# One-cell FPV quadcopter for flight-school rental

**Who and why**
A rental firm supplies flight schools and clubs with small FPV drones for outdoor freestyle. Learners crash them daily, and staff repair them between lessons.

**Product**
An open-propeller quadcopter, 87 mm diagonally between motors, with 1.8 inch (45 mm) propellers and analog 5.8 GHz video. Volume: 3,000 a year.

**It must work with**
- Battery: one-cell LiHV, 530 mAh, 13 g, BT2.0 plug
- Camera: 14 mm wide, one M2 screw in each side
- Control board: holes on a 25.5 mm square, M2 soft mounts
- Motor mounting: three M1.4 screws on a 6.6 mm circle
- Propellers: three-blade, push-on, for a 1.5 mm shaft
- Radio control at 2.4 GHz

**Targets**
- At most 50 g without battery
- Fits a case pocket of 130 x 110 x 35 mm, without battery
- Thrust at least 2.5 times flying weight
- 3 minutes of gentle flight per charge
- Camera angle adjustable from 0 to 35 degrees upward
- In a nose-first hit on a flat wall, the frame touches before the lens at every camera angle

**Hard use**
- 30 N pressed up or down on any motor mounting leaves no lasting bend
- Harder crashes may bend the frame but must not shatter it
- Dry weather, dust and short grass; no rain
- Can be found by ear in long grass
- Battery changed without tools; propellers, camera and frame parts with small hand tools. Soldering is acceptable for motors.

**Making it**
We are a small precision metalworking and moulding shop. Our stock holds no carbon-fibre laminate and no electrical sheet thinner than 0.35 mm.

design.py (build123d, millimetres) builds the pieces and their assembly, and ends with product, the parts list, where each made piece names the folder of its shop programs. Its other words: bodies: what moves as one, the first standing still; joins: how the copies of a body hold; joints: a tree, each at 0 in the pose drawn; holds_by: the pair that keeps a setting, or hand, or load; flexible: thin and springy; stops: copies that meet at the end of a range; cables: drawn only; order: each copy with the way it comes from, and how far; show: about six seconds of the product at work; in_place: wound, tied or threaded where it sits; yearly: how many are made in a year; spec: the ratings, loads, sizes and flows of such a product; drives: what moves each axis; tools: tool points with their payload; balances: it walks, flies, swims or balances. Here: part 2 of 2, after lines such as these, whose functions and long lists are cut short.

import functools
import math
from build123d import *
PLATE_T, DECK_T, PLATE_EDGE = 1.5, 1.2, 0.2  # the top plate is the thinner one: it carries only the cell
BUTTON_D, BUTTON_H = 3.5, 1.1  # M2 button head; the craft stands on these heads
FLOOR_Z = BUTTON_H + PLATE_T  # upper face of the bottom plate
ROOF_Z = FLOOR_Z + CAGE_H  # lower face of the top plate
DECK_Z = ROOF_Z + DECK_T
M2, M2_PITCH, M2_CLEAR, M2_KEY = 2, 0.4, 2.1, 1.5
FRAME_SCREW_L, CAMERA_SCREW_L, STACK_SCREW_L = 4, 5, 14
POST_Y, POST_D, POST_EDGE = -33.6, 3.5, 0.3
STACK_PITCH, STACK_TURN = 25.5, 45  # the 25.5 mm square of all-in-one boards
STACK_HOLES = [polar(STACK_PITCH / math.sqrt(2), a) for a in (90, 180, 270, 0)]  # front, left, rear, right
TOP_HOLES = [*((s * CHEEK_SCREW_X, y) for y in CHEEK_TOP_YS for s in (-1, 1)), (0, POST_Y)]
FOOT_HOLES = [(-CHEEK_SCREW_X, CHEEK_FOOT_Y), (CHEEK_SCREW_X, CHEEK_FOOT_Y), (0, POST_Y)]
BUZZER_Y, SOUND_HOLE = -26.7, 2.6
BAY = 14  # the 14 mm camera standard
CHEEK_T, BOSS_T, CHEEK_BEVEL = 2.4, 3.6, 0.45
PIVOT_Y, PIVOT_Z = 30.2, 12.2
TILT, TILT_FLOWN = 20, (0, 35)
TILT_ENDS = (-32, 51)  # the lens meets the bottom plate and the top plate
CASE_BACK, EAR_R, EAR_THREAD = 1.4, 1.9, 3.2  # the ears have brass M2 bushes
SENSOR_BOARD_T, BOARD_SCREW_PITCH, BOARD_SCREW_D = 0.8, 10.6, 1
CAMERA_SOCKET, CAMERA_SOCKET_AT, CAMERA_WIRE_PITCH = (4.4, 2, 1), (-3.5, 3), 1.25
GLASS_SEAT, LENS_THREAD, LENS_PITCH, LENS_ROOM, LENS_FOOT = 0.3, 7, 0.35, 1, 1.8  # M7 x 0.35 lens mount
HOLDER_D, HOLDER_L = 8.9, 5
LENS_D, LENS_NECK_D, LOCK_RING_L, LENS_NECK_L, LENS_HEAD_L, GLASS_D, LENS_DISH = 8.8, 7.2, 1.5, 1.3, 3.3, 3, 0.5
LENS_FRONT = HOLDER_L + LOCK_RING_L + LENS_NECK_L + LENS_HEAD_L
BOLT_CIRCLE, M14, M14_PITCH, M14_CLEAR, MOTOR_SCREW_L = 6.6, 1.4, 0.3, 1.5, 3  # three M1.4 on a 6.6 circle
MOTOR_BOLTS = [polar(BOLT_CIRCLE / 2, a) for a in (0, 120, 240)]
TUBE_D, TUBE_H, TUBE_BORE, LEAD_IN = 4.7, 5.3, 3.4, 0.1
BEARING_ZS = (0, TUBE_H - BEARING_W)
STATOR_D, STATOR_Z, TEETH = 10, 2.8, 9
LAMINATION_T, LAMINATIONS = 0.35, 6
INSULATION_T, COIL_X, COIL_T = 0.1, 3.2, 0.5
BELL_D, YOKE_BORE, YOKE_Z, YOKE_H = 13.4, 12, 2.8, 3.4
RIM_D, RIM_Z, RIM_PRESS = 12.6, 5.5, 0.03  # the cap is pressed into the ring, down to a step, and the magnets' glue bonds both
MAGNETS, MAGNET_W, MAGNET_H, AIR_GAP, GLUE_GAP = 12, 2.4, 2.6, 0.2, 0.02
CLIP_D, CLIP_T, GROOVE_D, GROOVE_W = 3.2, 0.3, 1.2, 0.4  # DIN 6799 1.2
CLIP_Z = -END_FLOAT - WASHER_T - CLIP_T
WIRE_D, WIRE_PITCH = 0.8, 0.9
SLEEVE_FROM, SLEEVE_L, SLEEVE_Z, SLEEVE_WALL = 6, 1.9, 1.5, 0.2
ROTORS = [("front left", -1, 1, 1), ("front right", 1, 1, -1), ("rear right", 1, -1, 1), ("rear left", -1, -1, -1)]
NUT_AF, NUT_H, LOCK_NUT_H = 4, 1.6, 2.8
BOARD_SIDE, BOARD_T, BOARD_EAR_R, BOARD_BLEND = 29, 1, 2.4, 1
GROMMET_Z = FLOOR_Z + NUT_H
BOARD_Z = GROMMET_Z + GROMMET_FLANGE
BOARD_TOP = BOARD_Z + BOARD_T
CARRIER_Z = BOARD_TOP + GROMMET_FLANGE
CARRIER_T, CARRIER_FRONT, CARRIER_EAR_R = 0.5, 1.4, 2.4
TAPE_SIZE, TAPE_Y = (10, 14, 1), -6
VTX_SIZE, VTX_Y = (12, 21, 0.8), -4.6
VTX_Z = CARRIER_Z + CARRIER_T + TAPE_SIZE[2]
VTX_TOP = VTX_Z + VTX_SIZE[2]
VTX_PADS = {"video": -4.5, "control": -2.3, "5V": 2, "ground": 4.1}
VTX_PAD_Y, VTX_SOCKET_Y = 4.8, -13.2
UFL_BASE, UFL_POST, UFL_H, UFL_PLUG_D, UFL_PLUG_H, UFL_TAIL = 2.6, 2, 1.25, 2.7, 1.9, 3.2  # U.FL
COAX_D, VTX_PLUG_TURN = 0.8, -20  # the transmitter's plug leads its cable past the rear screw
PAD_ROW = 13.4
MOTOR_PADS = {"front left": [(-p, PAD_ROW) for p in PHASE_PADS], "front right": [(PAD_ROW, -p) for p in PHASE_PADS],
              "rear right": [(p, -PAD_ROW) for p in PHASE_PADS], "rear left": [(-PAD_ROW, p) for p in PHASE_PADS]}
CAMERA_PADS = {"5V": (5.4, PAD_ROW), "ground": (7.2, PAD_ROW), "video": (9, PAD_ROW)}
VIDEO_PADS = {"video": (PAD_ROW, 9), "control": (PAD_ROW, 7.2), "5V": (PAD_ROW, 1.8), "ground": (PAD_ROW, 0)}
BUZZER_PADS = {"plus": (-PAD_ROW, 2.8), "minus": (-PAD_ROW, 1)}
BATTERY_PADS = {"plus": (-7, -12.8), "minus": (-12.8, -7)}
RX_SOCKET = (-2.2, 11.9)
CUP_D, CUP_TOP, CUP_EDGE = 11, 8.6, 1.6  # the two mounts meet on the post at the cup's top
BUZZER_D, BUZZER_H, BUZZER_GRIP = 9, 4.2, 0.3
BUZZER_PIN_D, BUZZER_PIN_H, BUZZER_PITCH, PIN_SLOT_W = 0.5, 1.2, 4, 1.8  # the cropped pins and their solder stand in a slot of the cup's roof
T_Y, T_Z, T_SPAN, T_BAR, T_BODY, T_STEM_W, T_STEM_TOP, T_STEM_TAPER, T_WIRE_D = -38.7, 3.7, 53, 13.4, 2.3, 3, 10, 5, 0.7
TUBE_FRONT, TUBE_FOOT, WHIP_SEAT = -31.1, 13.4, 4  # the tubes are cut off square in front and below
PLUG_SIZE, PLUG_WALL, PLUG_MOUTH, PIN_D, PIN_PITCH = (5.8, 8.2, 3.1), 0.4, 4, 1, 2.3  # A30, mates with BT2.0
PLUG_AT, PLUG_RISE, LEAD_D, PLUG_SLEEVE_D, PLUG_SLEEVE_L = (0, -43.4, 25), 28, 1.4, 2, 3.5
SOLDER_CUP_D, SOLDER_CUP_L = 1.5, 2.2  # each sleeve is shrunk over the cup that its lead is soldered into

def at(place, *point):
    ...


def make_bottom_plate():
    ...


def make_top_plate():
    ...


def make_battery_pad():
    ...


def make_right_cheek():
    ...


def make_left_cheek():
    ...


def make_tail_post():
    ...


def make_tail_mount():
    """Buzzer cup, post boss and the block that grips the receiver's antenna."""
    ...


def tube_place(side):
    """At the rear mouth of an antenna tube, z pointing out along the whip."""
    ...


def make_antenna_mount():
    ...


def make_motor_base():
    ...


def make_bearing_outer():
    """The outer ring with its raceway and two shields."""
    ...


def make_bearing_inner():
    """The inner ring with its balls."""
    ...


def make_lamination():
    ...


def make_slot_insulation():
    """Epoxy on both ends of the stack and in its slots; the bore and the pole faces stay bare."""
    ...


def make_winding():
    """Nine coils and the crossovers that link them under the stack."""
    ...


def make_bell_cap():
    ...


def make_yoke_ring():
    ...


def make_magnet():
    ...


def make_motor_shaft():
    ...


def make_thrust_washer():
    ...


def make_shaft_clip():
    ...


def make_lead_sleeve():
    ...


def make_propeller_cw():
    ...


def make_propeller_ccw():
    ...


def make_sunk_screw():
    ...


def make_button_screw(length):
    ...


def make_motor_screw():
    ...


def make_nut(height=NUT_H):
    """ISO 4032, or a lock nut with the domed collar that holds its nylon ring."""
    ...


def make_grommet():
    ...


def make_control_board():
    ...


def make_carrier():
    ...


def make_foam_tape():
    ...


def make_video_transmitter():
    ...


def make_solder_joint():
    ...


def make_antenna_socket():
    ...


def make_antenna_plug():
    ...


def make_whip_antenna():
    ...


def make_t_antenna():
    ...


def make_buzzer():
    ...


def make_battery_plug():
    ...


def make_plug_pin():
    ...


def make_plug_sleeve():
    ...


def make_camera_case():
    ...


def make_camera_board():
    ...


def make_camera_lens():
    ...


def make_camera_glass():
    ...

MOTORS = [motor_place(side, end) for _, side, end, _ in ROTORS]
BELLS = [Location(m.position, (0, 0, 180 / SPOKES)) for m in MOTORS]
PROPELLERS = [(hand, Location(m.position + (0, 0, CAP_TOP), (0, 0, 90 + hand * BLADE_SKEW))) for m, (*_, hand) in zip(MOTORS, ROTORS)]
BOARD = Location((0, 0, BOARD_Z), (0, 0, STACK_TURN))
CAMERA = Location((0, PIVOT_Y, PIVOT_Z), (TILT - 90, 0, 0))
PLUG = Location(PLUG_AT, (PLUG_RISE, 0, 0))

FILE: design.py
SOCKETS = [BOARD * Location((*RX_SOCKET, BOARD_T), (0, 0, -STACK_TURN)), Pos(0, VTX_SOCKET_Y, VTX_TOP)]
PLUGS = [SOCKETS[0], SOCKETS[1] * Rot(0, 0, VTX_PLUG_TURN)]
PINS = [PLUG * Location((s * PIN_PITCH / 2, 0, 0), (-90, 0, 0)) for s in (-1, 1)]
MOTOR_JOINTS = [BOARD * Pos(*pad, BOARD_T) for pads in MOTOR_PADS.values() for pad in pads]
VTX_JOINTS = [Pos(x, VTX_PAD_Y, VTX_TOP) for x in VTX_PADS.values()]
FROM_BELOW = Rot(180, 0, 0)
COLOURS = {"black": "#1e1e20", "red": "#e8352e", "yellow": "#e0bd2c", "white": "#e4e4e4"}


# Supply: a 1S LiHV cell (3.0 to 4.35 V, 530 mAh, 47 A in a burst) comes through the A30 plug and two 22 AWG leads to the board; the plug is the only isolator.
# Craft of this kind have no fuse: the processor reads the cell's current at a shunt, holds it to the plug's 30 A and warns at 3.5 V.
# VBAT feeds four 12 A bridges, each through three 28 AWG wires to its motor (7 A peak). Commutation is by back-EMF and braking by the bridge: no encoders, no brakes.
# 5 V, 1 A from the board's boost converter feeds the camera (0.12 A, three wires), the video transmitter (0.5 A, four wires) and the buzzer (30 mA, two wires).
# 3.3 V, 0.3 A from its regulator feeds processor, gyro, display chip, receiver and the four motor processors; USB feeds this rail only.
# Disarming or loss of the radio link turns all bridges off.
def on_board(pad, height=0.0):
    return at(BOARD, *pad, BOARD_T + height)


def cable(d, colour, points, first="frame"):
    """A wire through points, heading at each from the one before to the one after."""
    ways = [tuple((Vector(points[min(k + 1, len(points) - 1)]) - Vector(points[max(k - 1, 0)])).normalized()) for k in range(len(points))]
    return {"d": d, "finish": f"{COLOURS[colour]} plastic", "through": [[first if k == 0 else "frame", point, way] for k, (point, way) in enumerate(zip(points, ways))]}


def outside(pad, reach, z):
    """A point beyond the board's edge, in line with a pad."""
    spot = [c + math.copysign(reach, c) * (abs(c) == PAD_ROW) for c in pad]
    return (*on_board(spot)[:2], z)


def motor_wires():
    for (name, side, end, _), motor in zip(ROTORS, MOTORS):
        for k, pad in enumerate(MOTOR_PADS[name]):
            across, low = (1 - k) * side * end * WIRE_PITCH, WIRE_D / 2 + 0.05
            yield cable(WIRE_D, "black", [at(motor, -COIL_X - 0.5, across, STATOR_Z - 1), at(motor, -SLEEVE_FROM + 0.6, across, SLEEVE_Z), at(motor, -SLEEVE_FROM - SLEEVE_L, across, SLEEVE_Z),
                                          at(motor, -12, across * 1.1, low + 0.2), outside(pad, 7, FLOOR_Z + low + 0.1), outside(pad, 3.6, FLOOR_Z + 1.6), outside(pad, 2.1, BOARD_Z + 0.2),
                                          outside(pad, 1.2, BOARD_TOP + 0.55), on_board(pad, low)])


def camera_wires():
    """They sag behind the camera, which leaves slack for its whole tilt."""
    for k, (colour, pad) in enumerate(zip(("red", "black", "yellow"), CAMERA_PADS.values())):
        start, end = at(CAMERA * Pos(*CAMERA_SOCKET_AT), (k - 1) * CAMERA_WIRE_PITCH, 0, -CASE_BACK - SENSOR_BOARD_T - CAMERA_SOCKET[2]), on_board(pad, 0.4)
        yield cable(0.7, colour, [start, (start[0], 26.2, 7), (start[0] - 0.2, 23.6, 4.4), (end[0] + 0.2 - 0.3 * k, 20.8, 5.6), (end[0] - 0.1 * k, end[1] + 3.2, 9.4), (end[0], end[1] + 1.2, 9.9), end], first="camera")


def video_wires():
    for colour, (name, pad) in zip(("yellow", "white", "red", "black"), VIDEO_PADS.items()):
        x, end = VTX_PADS[name], on_board(pad, 0.4)
        yield cable(0.7, colour, [(x, VTX_PAD_Y, VTX_TOP + 0.4), (x + 0.15 * (end[0] - x), 7.2, VTX_TOP + 0.3), (x + 0.65 * (end[0] - x), 7.2 + 0.65 * (end[1] - 7.2), 11.2),
                                  (x + 0.93 * (end[0] - x), 7.2 + 0.93 * (end[1] - 7.2), 9.5), end])


def battery_leads():
    for s, colour, pad in ((1, "red", BATTERY_PADS["plus"]), (-1, "black", BATTERY_PADS["minus"])):
        yield cable(LEAD_D, colour, [on_board(pad, LEAD_D / 2), (s * 6.2, -17.2, 8.8), (s * 8.1, -22, 9.3), (s * 9.7, -30, 9.6), (s * 10, -37.5, 9.8), (s * 8.1, -44.6, 12), (s * 4.5, -48.7, 17.6),
                                     (s * 1.9, -48.6, 21.2), *(at(PLUG, s * PIN_PITCH / 2, -back, 0) for back in (PLUG_SLEEVE_L + 0.4, SOLDER_CUP_L))])


def tail_wires():
    receiver, video = (at(place, 0, -UFL_TAIL, UFL_PLUG_H - 0.55) for place in PLUGS)
    yield cable(COAX_D, "black", [video, (-1.8, -18.2, 14.3), (-2.6, -22, 14.3), (-2.9, -27, 13.2), *(at(tube_place(-1), 0, 0, -WHIP_SEAT - ahead) for ahead in (2.5, 0))])
    yield cable(COAX_D, "black", [receiver, (-9.8, -1, 9.5), (-8.9, -9, 9.6), (-5, -17, 10), (-3.6, -24, 11.6), (-3.6, -32.5, 12.8), (-2.4, -36.6, 12.9), (-0.3, T_Y + 0.1, 11.6), (0, T_Y, T_STEM_TOP)])
    for s, colour, pad in ((1, "red", BUZZER_PADS["plus"]), (-1, "black", BUZZER_PADS["minus"])):
        x = s * BUZZER_PITCH / 2
        yield cable(0.5, colour, [on_board(pad, 0.3), (-6, -9.4 + 0.5 * s, 9.8), (0.5, -13.6 + 0.5 * s, 9.8), (3.6 + 0.4 * s, -18, 9.8), (2.6 + s, -22.2, 10), (x + 0.4, BUZZER_Y + 1.6, 10.2),
                                  (x, BUZZER_Y, CUP_TOP + 0.2), (x, BUZZER_Y, FLOOR_Z + BUZZER_H + BUZZER_PIN_H)])


if __name__ == "__main__":
    base, lamination, winding, cap, yoke, magnet, shaft = make_motor_base(), make_lamination(), make_winding(), make_bell_cap(), make_yoke_ring(), make_magnet(), make_motor_shaft()
    outer, inner, washer, clip, sleeve, motor_screw = make_bearing_outer(), make_bearing_inner(), make_thrust_washer(), make_shaft_clip(), make_lead_sleeve(), make_motor_screw()
    clockwise, anticlockwise, sunk, grommet, nut, lock_nut = make_propeller_cw(), make_propeller_ccw(), make_sunk_screw(), make_grommet(), make_nut(), make_nut(LOCK_NUT_H)
    foot_screw, camera_screw, stack_screw = map(make_button_screw, (FRAME_SCREW_L, CAMERA_SCREW_L, STACK_SCREW_L))
    socket, antenna_plug, pin, plug_sleeve, insulation, solder = make_antenna_socket(), make_antenna_plug(), make_plug_pin(), make_plug_sleeve(), make_slot_insulation(), make_solder_joint()
    assembly = Compound(children=[
        Pos(0, 0, BUTTON_H) * make_bottom_plate(),  # Bottom plate-1
        Pos(0, 0, ROOF_Z) * make_top_plate(),  # Top plate-1
        Pos(0, 0, DECK_Z) * make_battery_pad(),  # Battery pad-1
        Plane.YZ.offset(BAY / 2).location * make_right_cheek(),  # Right cheek-1
        Plane.YZ.offset(-BAY / 2).location * make_left_cheek(),  # Left cheek-1
        Pos(0, POST_Y, FLOOR_Z) * make_tail_post(),  # Tail post-1
        Pos() * make_tail_mount(),  # Tail mount-1
        Pos() * make_antenna_mount(),  # Antenna mount-1
        *[Pos(x, y, DECK_Z) * sunk for x, y in TOP_HOLES],  # Top screw
        *[Pos(x, y, BUTTON_H) * FROM_BELOW * foot_screw for x, y in FOOT_HOLES],  # Foot screw
        *[m * base for m in MOTORS],  # Motor base
        *[m * Pos(0, 0, z) * outer for m in MOTORS for z in BEARING_ZS],  # Bearing outer ring
        *[m * Pos(0, 0, z) * inner for m in MOTORS for z in BEARING_ZS],  # Bearing inner ring
        *[m * Pos(0, 0, STATOR_Z + k * LAMINATION_T) * lamination for m in MOTORS for k in range(LAMINATIONS)],  # Lamination
        *[m * Pos(0, 0, STATOR_Z) * insulation for m in MOTORS],  # Slot insulation
        *[m * Pos(0, 0, STATOR_Z) * winding for m in MOTORS],  # Winding
        *[b * cap for b in BELLS],  # Bell cap
        *[b * Pos(0, 0, YOKE_Z) * yoke for b in BELLS],  # Yoke ring
        *[b * Location((0, 0, RIM_Z), (0, 0, k * 360 / MAGNETS)) * magnet for b in BELLS for k in range(MAGNETS)],  # Magnet
        *[m * shaft for m in MOTORS],  # Motor shaft
        *[m * Pos(0, 0, CLIP_Z + CLIP_T) * washer for m in MOTORS],  # Thrust washer
        *[Pos(m.position) * Pos(0, 0, CLIP_Z) * clip for m in MOTORS],  # Shaft clip
        *[m * Pos(-SLEEVE_FROM, 0, SLEEVE_Z) * sleeve for m in MOTORS],  # Lead sleeve
        *[m * Pos(x, y, -PLATE_T) * FROM_BELOW * motor_screw for m in MOTORS for x, y in MOTOR_BOLTS],  # Motor screw
        *[place * clockwise for hand, place in PROPELLERS if hand > 0],  # Propeller CW
        *[place * anticlockwise for hand, place in PROPELLERS if hand < 0],  # Propeller CCW
        *[Pos(x, y, BUTTON_H) * FROM_BELOW * stack_screw for x, y in STACK_HOLES],  # Stack screw
        *[Pos(x, y, FLOOR_Z) * nut for x, y in STACK_HOLES],  # Stack nut
        *[Pos(x, y, GROMMET_Z) * grommet for x, y in STACK_HOLES],  # Grommet
        BOARD * make_control_board(),  # Control board-1
        Pos(0, 0, CARRIER_Z) * make_carrier(),  # Carrier-1
        *[Pos(x, y, CARRIER_Z + CARRIER_T * (y < CARRIER_FRONT)) * lock_nut for x, y in STACK_HOLES],  # Lock nut
        Pos(0, TAPE_Y, CARRIER_Z + CARRIER_T) * make_foam_tape(),  # Foam tape-1
        Pos(0, VTX_Y, VTX_Z) * make_video_transmitter(),  # Video transmitter-1
        *[place * socket for place in SOCKETS],  # Antenna socket
        *[place * antenna_plug for place in PLUGS],  # Antenna plug
        *[place * solder for place in MOTOR_JOINTS + VTX_JOINTS],  # Solder joint
        tube_place(-1) * make_whip_antenna(),  # Whip antenna-1
        Pos(0, T_Y, T_Z) * make_t_antenna(),  # T antenna-1
        Pos(0, BUZZER_Y, FLOOR_Z) * make_buzzer(),  # Buzzer-1
        PLUG * make_battery_plug(),  # Battery plug-1
        *[place * pin for place in PINS],  # Plug pin
        PINS[0] * Pos(0, 0, -PLUG_SLEEVE_L) * plug_sleeve,  # Black sleeve-1
        PINS[1] * Pos(0, 0, -PLUG_SLEEVE_L) * plug_sleeve,  # Red sleeve-1
        CAMERA * make_camera_case(),  # Camera case-1
        CAMERA * make_camera_board(),  # Camera board-1
        CAMERA * make_camera_lens(),  # Camera lens-1
        CAMERA * Pos(0, 0, LENS_FRONT - LENS_DISH) * make_camera_glass(),  # Camera glass-1
        *[Location((s * (BAY / 2 + CHEEK_T), PIVOT_Y, PIVOT_Z), (0, s * 90, 0)) * camera_screw for s in (-1, 1)],  # Camera screw
    ])


def copies(name, count, group=0):
    """The names of count copies; with group, those of that motor."""
    return [f"{name}-{group * count + k + 1}" for k in range(count)]


def male(d, pitch, start, end):
    return [{"male": True, "d": d, "pitch": pitch, "from": [0, 0, start], "to": [0, 0, end]}]


def put(names, way=None, travel=20):
    return {"put": [names] if isinstance(names, str) else names, **({"from": list(way), "travel": travel} if way else {})}


def propeller(m):
    return f"Propeller {'CW' if ROTORS[m][3] > 0 else 'CCW'}-{m // 2 + 1}"


def motor_joins(m):
    n, sheets = m + 1, copies("Lamination", LAMINATIONS, m)
    return [*([ring, f"Motor base-{n}", "press"] for ring in copies("Bearing outer ring", 2, m)), *([*two, "press"] for two in zip(sheets, sheets[1:])),
            *([sheet, f"Motor base-{n}", "glue"] for sheet in sheets), [f"Slot insulation-{n}", sheets[0], "glue"], [f"Winding-{n}", f"Slot insulation-{n}", "tie"],
            [f"Motor shaft-{n}", f"Bell cap-{n}", "press"], [f"Bell cap-{n}", f"Yoke ring-{n}", "press"],
            *([magnet, f"{seat}-{n}", "glue"] for magnet in copies("Magnet", MAGNETS, m) for seat in ("Yoke ring", "Bell cap")),
            [f"Shaft clip-{n}", f"Motor shaft-{n}", "snap"], [propeller(m), f"Motor shaft-{n}", "press"]]


def motor_steps(m):
    # Each finished bell is spun and balanced to 2 mg mm with a dab of putty under its cap
    n, sheets, rings = m + 1, copies("Lamination", LAMINATIONS, m), list(zip(copies("Bearing outer ring", 2, m), copies("Bearing inner ring", 2, m)))
    return [{"group": f"stator {n}", "steps": [put(sheets[0]), *(put(sheet, ABOVE, 5) for sheet in sheets[1:]), {"put": [f"Slot insulation-{n}"], "in_place": "poured"},
                                              {"put": [f"Winding-{n}"], "in_place": "wound"}]},
            {"group": f"bell {n}", "steps": [put(f"Bell cap-{n}"), put(f"Motor shaft-{n}", BELOW), put(f"Yoke ring-{n}", BELOW, 10), put(copies("Magnet", MAGNETS, m), BELOW, 10)]},
            {"group": f"motor {n}", "steps": [put(f"Motor base-{n}"), put(list(rings[0]), BELOW, 5), put(list(rings[1]), ABOVE, 5), put(f"@stator {n}", ABOVE, 8), put(f"@bell {n}", ABOVE, 12),
                                             put(f"Thrust washer-{n}", BELOW, 5), put(f"Shaft clip-{n}", (-1, 0, 0), 8)]},
            put(f"@motor {n}", ABOVE), put(copies("Motor screw", len(MOTOR_BOLTS), m), BELOW, 6), {"put": [f"Lead sleeve-{n}"], "in_place": "threaded"}]


ABOVE, BELOW = (0, 0, 1), (0, 0, -1)
CAMERA_UNIT = "analog FPV camera 14 x 14 mm, 1200 TVL, 1.8 mm lens, 5 V 0.6 W"
CAMERA_COPIES = ["Camera case-1", "Camera board-1", "Camera lens-1", "Camera glass-1"]
SOLDER = copies("Solder joint", len(MOTOR_JOINTS + VTX_JOINTS))
BEARING_UNIT = "ball bearing 681X ZZ, 1.5 x 4 x 2"

PLUG_UNIT = "A30 battery plug, 2 pins, 15 A, 30 A burst"
ANODISED, MATT_ANODISED = "black anodised", "#303032 anodised"
VOLTS = 3.8
# 25,000 rpm a volt. A rotor lifts its quarter of craft and cell at about 2 A, and over three times that at 7 A and 36,000 rpm; it reaches its top speed only in fast flight
TORQUE_PER_AMP, RATED_AMPS, PEAK_AMPS, TOP_RPM = 0.00038, 3, 7, 50000
CELL_Y = -7  # with the cell here the craft balances between its rotors
HOVER = lambda turns: {f"{name} rotor": turns * 360 for name, *_ in ROTORS}

product = {
    "name": "Mini FPV quadcopter, 87 mm",
    "yearly": 3000,
    "pieces": {
        "Bottom plate": {"folder": "bottom_plate", "material": "aluminium 7075-T6", "finish": MATT_ANODISED},
        "Top plate": {"folder": "top_plate", "material": "aluminium 7075-T6", "finish": MATT_ANODISED},
        "Battery pad": {"folder": "battery_pad", "material": "rubber EPDM", "finish": "#2e2e30 rubber"},
        "Right cheek": {"folder": "right_cheek", "material": "aluminium 7075-T6", "finish": ANODISED},
        "Left cheek": {"folder": "left_cheek", "material": "aluminium 7075-T6", "finish": ANODISED},
        "Tail post": {"folder": "tail_post", "material": "aluminium 6061-T6", "finish": ANODISED},
        "Tail mount": {"folder": "tail_mount", "material": "TPU", "finish": "black plastic"},
        "Antenna mount": {"folder": "antenna_mount", "material": "TPU", "finish": "black plastic"},
        "Motor base": {"folder": "motor_base", "material": "aluminium 7075-T6", "finish": ANODISED},
        "Lamination": {"folder": "lamination", "material": "electrical steel M270-35A", "finish": "steel"},
        "Bell cap": {"folder": "bell_cap", "material": "aluminium 7075-T6", "finish": "#1679b0 anodised"},
        "Yoke ring": {"folder": "yoke_ring", "material": "free-cutting steel 11SMnPb30", "finish": "#707074 nickel plated steel"},
        "Motor shaft": {"folder": "motor_shaft", "material": "stainless steel 420", "finish": "stainless steel"},
        "Control board": {"folder": "control_board", "material": "FR4", "finish": "black plastic"},
        "Carrier": {"folder": "carrier", "material": "PET", "finish": "clear"},
        **{f"Propeller {hand}": {"bought": f"push-on propeller 45 mm, three blades, for a 1.5 mm shaft, {hand}", "material": "PC", "finish": "#3fadc2 clear"} for hand in ("CW", "CCW")},
        "Slot insulation": {"bought": "insulating epoxy resin powder, class F, fused 0.1 thick", "material": "epoxy resin", "finish": "#9cc3a0 paint", "grams": 0.03},
        "Winding": {"bought": "enamelled copper wire 0.25 mm, nine coils of seven turns, in delta", "material": "copper", "finish": "copper", "grams": 0.25},
        "Magnet": {"bought": "NdFeB N52H arc magnet 2.4 x 2.6 x 0.8", "material": "NdFeB", "finish": "nickel", "grams": 0.037},
        "Bearing outer ring": {"bought": BEARING_UNIT, "material": "steel", "finish": "steel", "grams": 0.1},
        "Bearing inner ring": {"bought": BEARING_UNIT, "material": "steel", "finish": "steel", "grams": 0.04},
        "Thrust washer": {"bought": "brass shim washer 1.55 x 2.3 x 0.2", "material": "brass", "finish": "brass"},
        "Shaft clip": {"bought": "E-clip DIN 6799, 1.2 mm groove", "material": "spring steel", "finish": "blackened steel", "flexible": True},
        "Lead sleeve": {"bought": "heat-shrink sleeve 2.4 mm", "material": "polyolefin", "finish": "black rubber", "grams": 0.01},
        "Motor screw": {"bought": "pan head machine screw M1.4 x 3, cross recess, with thread lock patch", "material": "steel", "finish": "steel",
                        "threads": male(M14, M14_PITCH, 0, -MOTOR_SCREW_L)},
        "Top screw": {"bought": "countersunk socket screw M2 x 4, with thread lock patch", "material": "steel", "finish": "steel",
                      "threads": male(M2, M2_PITCH, -1, -FRAME_SCREW_L)},
        **{name: {"bought": f"button head socket screw M2 x {length}, with {lock} patch", "material": "steel", "finish": "steel", "threads": male(M2, M2_PITCH, 0, -length)}
           for name, length, lock in (("Foot screw", FRAME_SCREW_L, "thread lock"), ("Camera screw", CAMERA_SCREW_L, "nylon"), ("Stack screw", STACK_SCREW_L, "thread lock"))},
        "Stack nut": {"bought": "ISO4032 M2", "finish": "blackened steel"},
        "Lock nut": {"bought": "nylon insert lock nut M2, 2.8 high", "material": "steel", "finish": "blackened steel",
                     "threads": [{"male": False, "d": M2, "pitch": M2_PITCH, "from": [0, 0, 0], "to": [0, 0, LOCK_NUT_H]}]},
        "Grommet": {"bought": "silicone damping grommet M2, 4.5 x 6.8", "material": "silicone", "finish": "black rubber"},
        "Foam tape": {"bought": "double-sided foam tape 10 x 14 x 1", "material": "foam", "finish": "black rubber", "grams": 0.05},
        "Video transmitter": {"bought": "video transmitter module 5.8 GHz 400 mW, 5 V 2.5 W", "material": "FR4", "finish": "#1c1c1e plastic", "grams": 1.2},
        "Antenna socket": {"bought": "U.FL board socket", "material": "brass", "finish": "gold", "grams": 0.02},
        "Antenna plug": {"bought": "U.FL plug on 0.8 mm coaxial lead", "material": "brass", "finish": "gold", "grams": 0.05},
        "Solder joint": {"bought": "solder wire SAC305, one joint", "material": "tin", "finish": "tin", "grams": 0.008},
        "Whip antenna": {"bought": "sleeved whip antenna 5.8 GHz", "material": "brass", "finish": "#3c3d40 rubber", "grams": 0.4},
        "T antenna": {"bought": "T dipole antenna 2.4 GHz", "material": "PVC", "finish": "black plastic", "grams": 0.4},
        "Buzzer": {"bought": "self-driven magnetic buzzer 9 x 4.2, 5 V 30 mA", "material": "PBT", "finish": "black plastic", "grams": 0.6},
        "Battery plug": {"bought": PLUG_UNIT, "material": "PA6", "finish": "black plastic", "grams": 0.2},
        "Plug pin": {"bought": PLUG_UNIT, "material": "brass", "finish": "gold", "grams": 0.05},
        **{f"{colour.title()} sleeve": {"bought": f"heat-shrink sleeve 2.4 mm, {colour}", "material": "polyolefin", "finish": f"{COLOURS[colour]} plastic", "grams": 0.01} for colour in ("black", "red")},
        "Camera case": {"bought": CAMERA_UNIT, "material": "ABS", "finish": "black plastic", "grams": 0.5,
                        "threads": [*({"male": False, "d": M2, "pitch": M2_PITCH, "from": [s * BAY / 2, 0, 0], "to": [s * (BAY / 2 - EAR_THREAD), 0, 0]} for s in (-1, 1)),
                                    {"male": False, "d": LENS_THREAD, "pitch": LENS_PITCH, "from": [0, 0, HOLDER_L], "to": [0, 0, LENS_ROOM]}]},
        "Camera board": {"bought": CAMERA_UNIT, "material": "FR4", "finish": "#1c1c1e plastic", "grams": 0.6},
        "Camera lens": {"bought": CAMERA_UNIT, "material": "aluminium", "finish": "#2a2a2c plastic", "grams": 0.85, "threads": male(LENS_THREAD, LENS_PITCH, HOLDER_L, LENS_FOOT)},
        "Camera glass": {"bought": CAMERA_UNIT, "material": "glass", "finish": "#24443f glass"},
    },
    "bodies": {
        "frame": ["Bottom plate-1"],
        "camera": CAMERA_COPIES + copies("Camera screw", 2),
        **{f"{name} bell": [*(f"{piece}-{m + 1}" for piece in ("Bell cap", "Yoke ring", "Motor shaft", "Thrust washer", "Shaft clip")), *copies("Magnet", MAGNETS, m),
                            *copies("Bearing inner ring", 2, m), propeller(m)] for m, (name, *_) in enumerate(ROTORS)},
    },
    "joins": [
        *(join for m in range(len(ROTORS)) for join in motor_joins(m)),
        ["Battery pad-1", "Top plate-1", "glue"], ["Foam tape-1", "Carrier-1", "glue"], ["Video transmitter-1", "Foam tape-1", "glue"],
        ["Antenna socket-1", "Control board-1", "solder"], ["Antenna socket-2", "Video transmitter-1", "solder"],
        *([joint, "Control board-1" if k < len(MOTOR_JOINTS) else "Video transmitter-1", "solder"] for k, joint in enumerate(SOLDER)),
        ["Antenna plug-1", "Antenna socket-1", "press"], ["Antenna plug-2", "Antenna socket-2", "press"],  # a U.FL plug snaps into a groove round its socket
        ["Tail mount-1", "Tail post-1", "press"], ["Antenna mount-1", "Tail post-1", "press"], ["Buzzer-1", "Tail mount-1", "press"],
        ["T antenna-1", "Tail mount-1", "press"], ["Whip antenna-1", "Antenna mount-1", "press"], ["Black sleeve-1", "Plug pin-1", "press"], ["Red sleeve-1", "Plug pin-2", "press"],
    ],
    "joints": [
        *({"name": f"{name} rotor", "type": "hinge", "on": "frame", "moves": f"{name} bell", "at": at(motor, 0, 0, TUBE_H / 2), "axis": [0, 0, -hand]} for (name, _, _, hand), motor in zip(ROTORS, MOTORS)),
        {"name": "camera tilt", "type": "hinge", "on": "frame", "moves": "camera", "at": [0, PIVOT_Y, PIVOT_Z], "axis": [1, 0, 0], "range": [end - TILT for end in TILT_ENDS],
         "holds_by": ["Camera case-1", "Right cheek-1"]},
    ],
    "stops": [{"joint": "camera tilt", "at": end - TILT, "between": ["Camera lens-1", plate]} for end, plate in zip(TILT_ENDS, ("Bottom plate-1", "Top plate-1"))],
    "drives": [{"joint": f"{name} rotor", "by": [f"Winding-{m + 1}", f"Magnet-{m * MAGNETS + 1}"], "rated": TORQUE_PER_AMP * RATED_AMPS, "peak": TORQUE_PER_AMP * PEAK_AMPS, "speed": TOP_RPM * 6}
               for m, (name, *_) in enumerate(ROTORS)],
    "tools": [{"on": "Battery pad-1", "at": [0, CELL_Y, DECK_Z + 4], "payload_kg": 0.013}],  # the 530 mAh cell; it goes on with two rubber bands, which lie in the deck's notches
    "balances": True,
    "cables": [*motor_wires(), *camera_wires(), *video_wires(), *battery_leads(), *tail_wires()],
    "order": [
        put("Bottom plate-1"),
        *(step for m in range(len(ROTORS)) for step in motor_steps(m)),
        put(copies("Stack screw", 4), BELOW), put(copies("Stack nut", 4), ABOVE),
        {"group": "controller", "steps": [put("Control board-1"), put("Antenna socket-1", ABOVE, 5), put(copies("Grommet", 4), ABOVE, 8)]},
        put("@controller", ABOVE), put(SOLDER[:len(MOTOR_JOINTS)], ABOVE, 5), put("Tail post-1", ABOVE), put("Foot screw-3", BELOW, 8),
        {"group": "tail", "steps": [put("Tail mount-1"), put("Buzzer-1", BELOW, 8), put("T antenna-1", BELOW, 12)]},
        put("@tail", ABOVE, 25), put("Antenna plug-1", ABOVE, 5),
        {"group": "video", "steps": [put("Carrier-1"), put("Foam tape-1", ABOVE, 5), put("Video transmitter-1", ABOVE, 5), put("Antenna socket-2", ABOVE, 5)]},
        put("@video", ABOVE), put(SOLDER[len(MOTOR_JOINTS):], ABOVE, 5), put(copies("Lock nut", 4), ABOVE),
        put("Antenna mount-1", ABOVE), put("Whip antenna-1", tuple(tube_place(-1).z_axis.direction), 10), put("Antenna plug-2", ABOVE, 5),
        {"group": "cage", "steps": [put(CAMERA_COPIES), put("Right cheek-1", (1, 0, 0), 8), put("Left cheek-1", (-1, 0, 0), 8), put("Camera screw-1", (-1, 0, 0), 8), put("Camera screw-2", (1, 0, 0), 8)]},
        put("@cage", ABOVE, 25), put(copies("Foot screw", 2), BELOW, 8),
        put("Top plate-1", ABOVE), put(copies("Top screw", 5), ABOVE, 8), put("Battery pad-1", ABOVE, 5),
        put(["Battery plug-1", *copies("Plug pin", 2)], ABOVE, 10),  # its leads are soldered on before the board goes in, and only bent up here
        {"put": ["Black sleeve-1", "Red sleeve-1"], "in_place": "threaded"},
        put([propeller(m) for m in range(len(ROTORS))], ABOVE, 15),
    ],
    "show": [{"move": {"camera tilt": TILT_FLOWN[0] - TILT}, "seconds": 0.7}, {"move": {"camera tilt": TILT_FLOWN[1] - TILT}, "seconds": 0.9},
             {"move": HOVER(1), "seconds": 1.2}, {"move": HOVER(10), "seconds": 3.2, "steady": True}],
    "spec": {"grams": 38, "volts": VOLTS, "mates": [["Control board-1", f"holes {STACK_PITCH}"], ["Motor base-1", f"PCD {BOLT_CIRCLE}"]]},
}
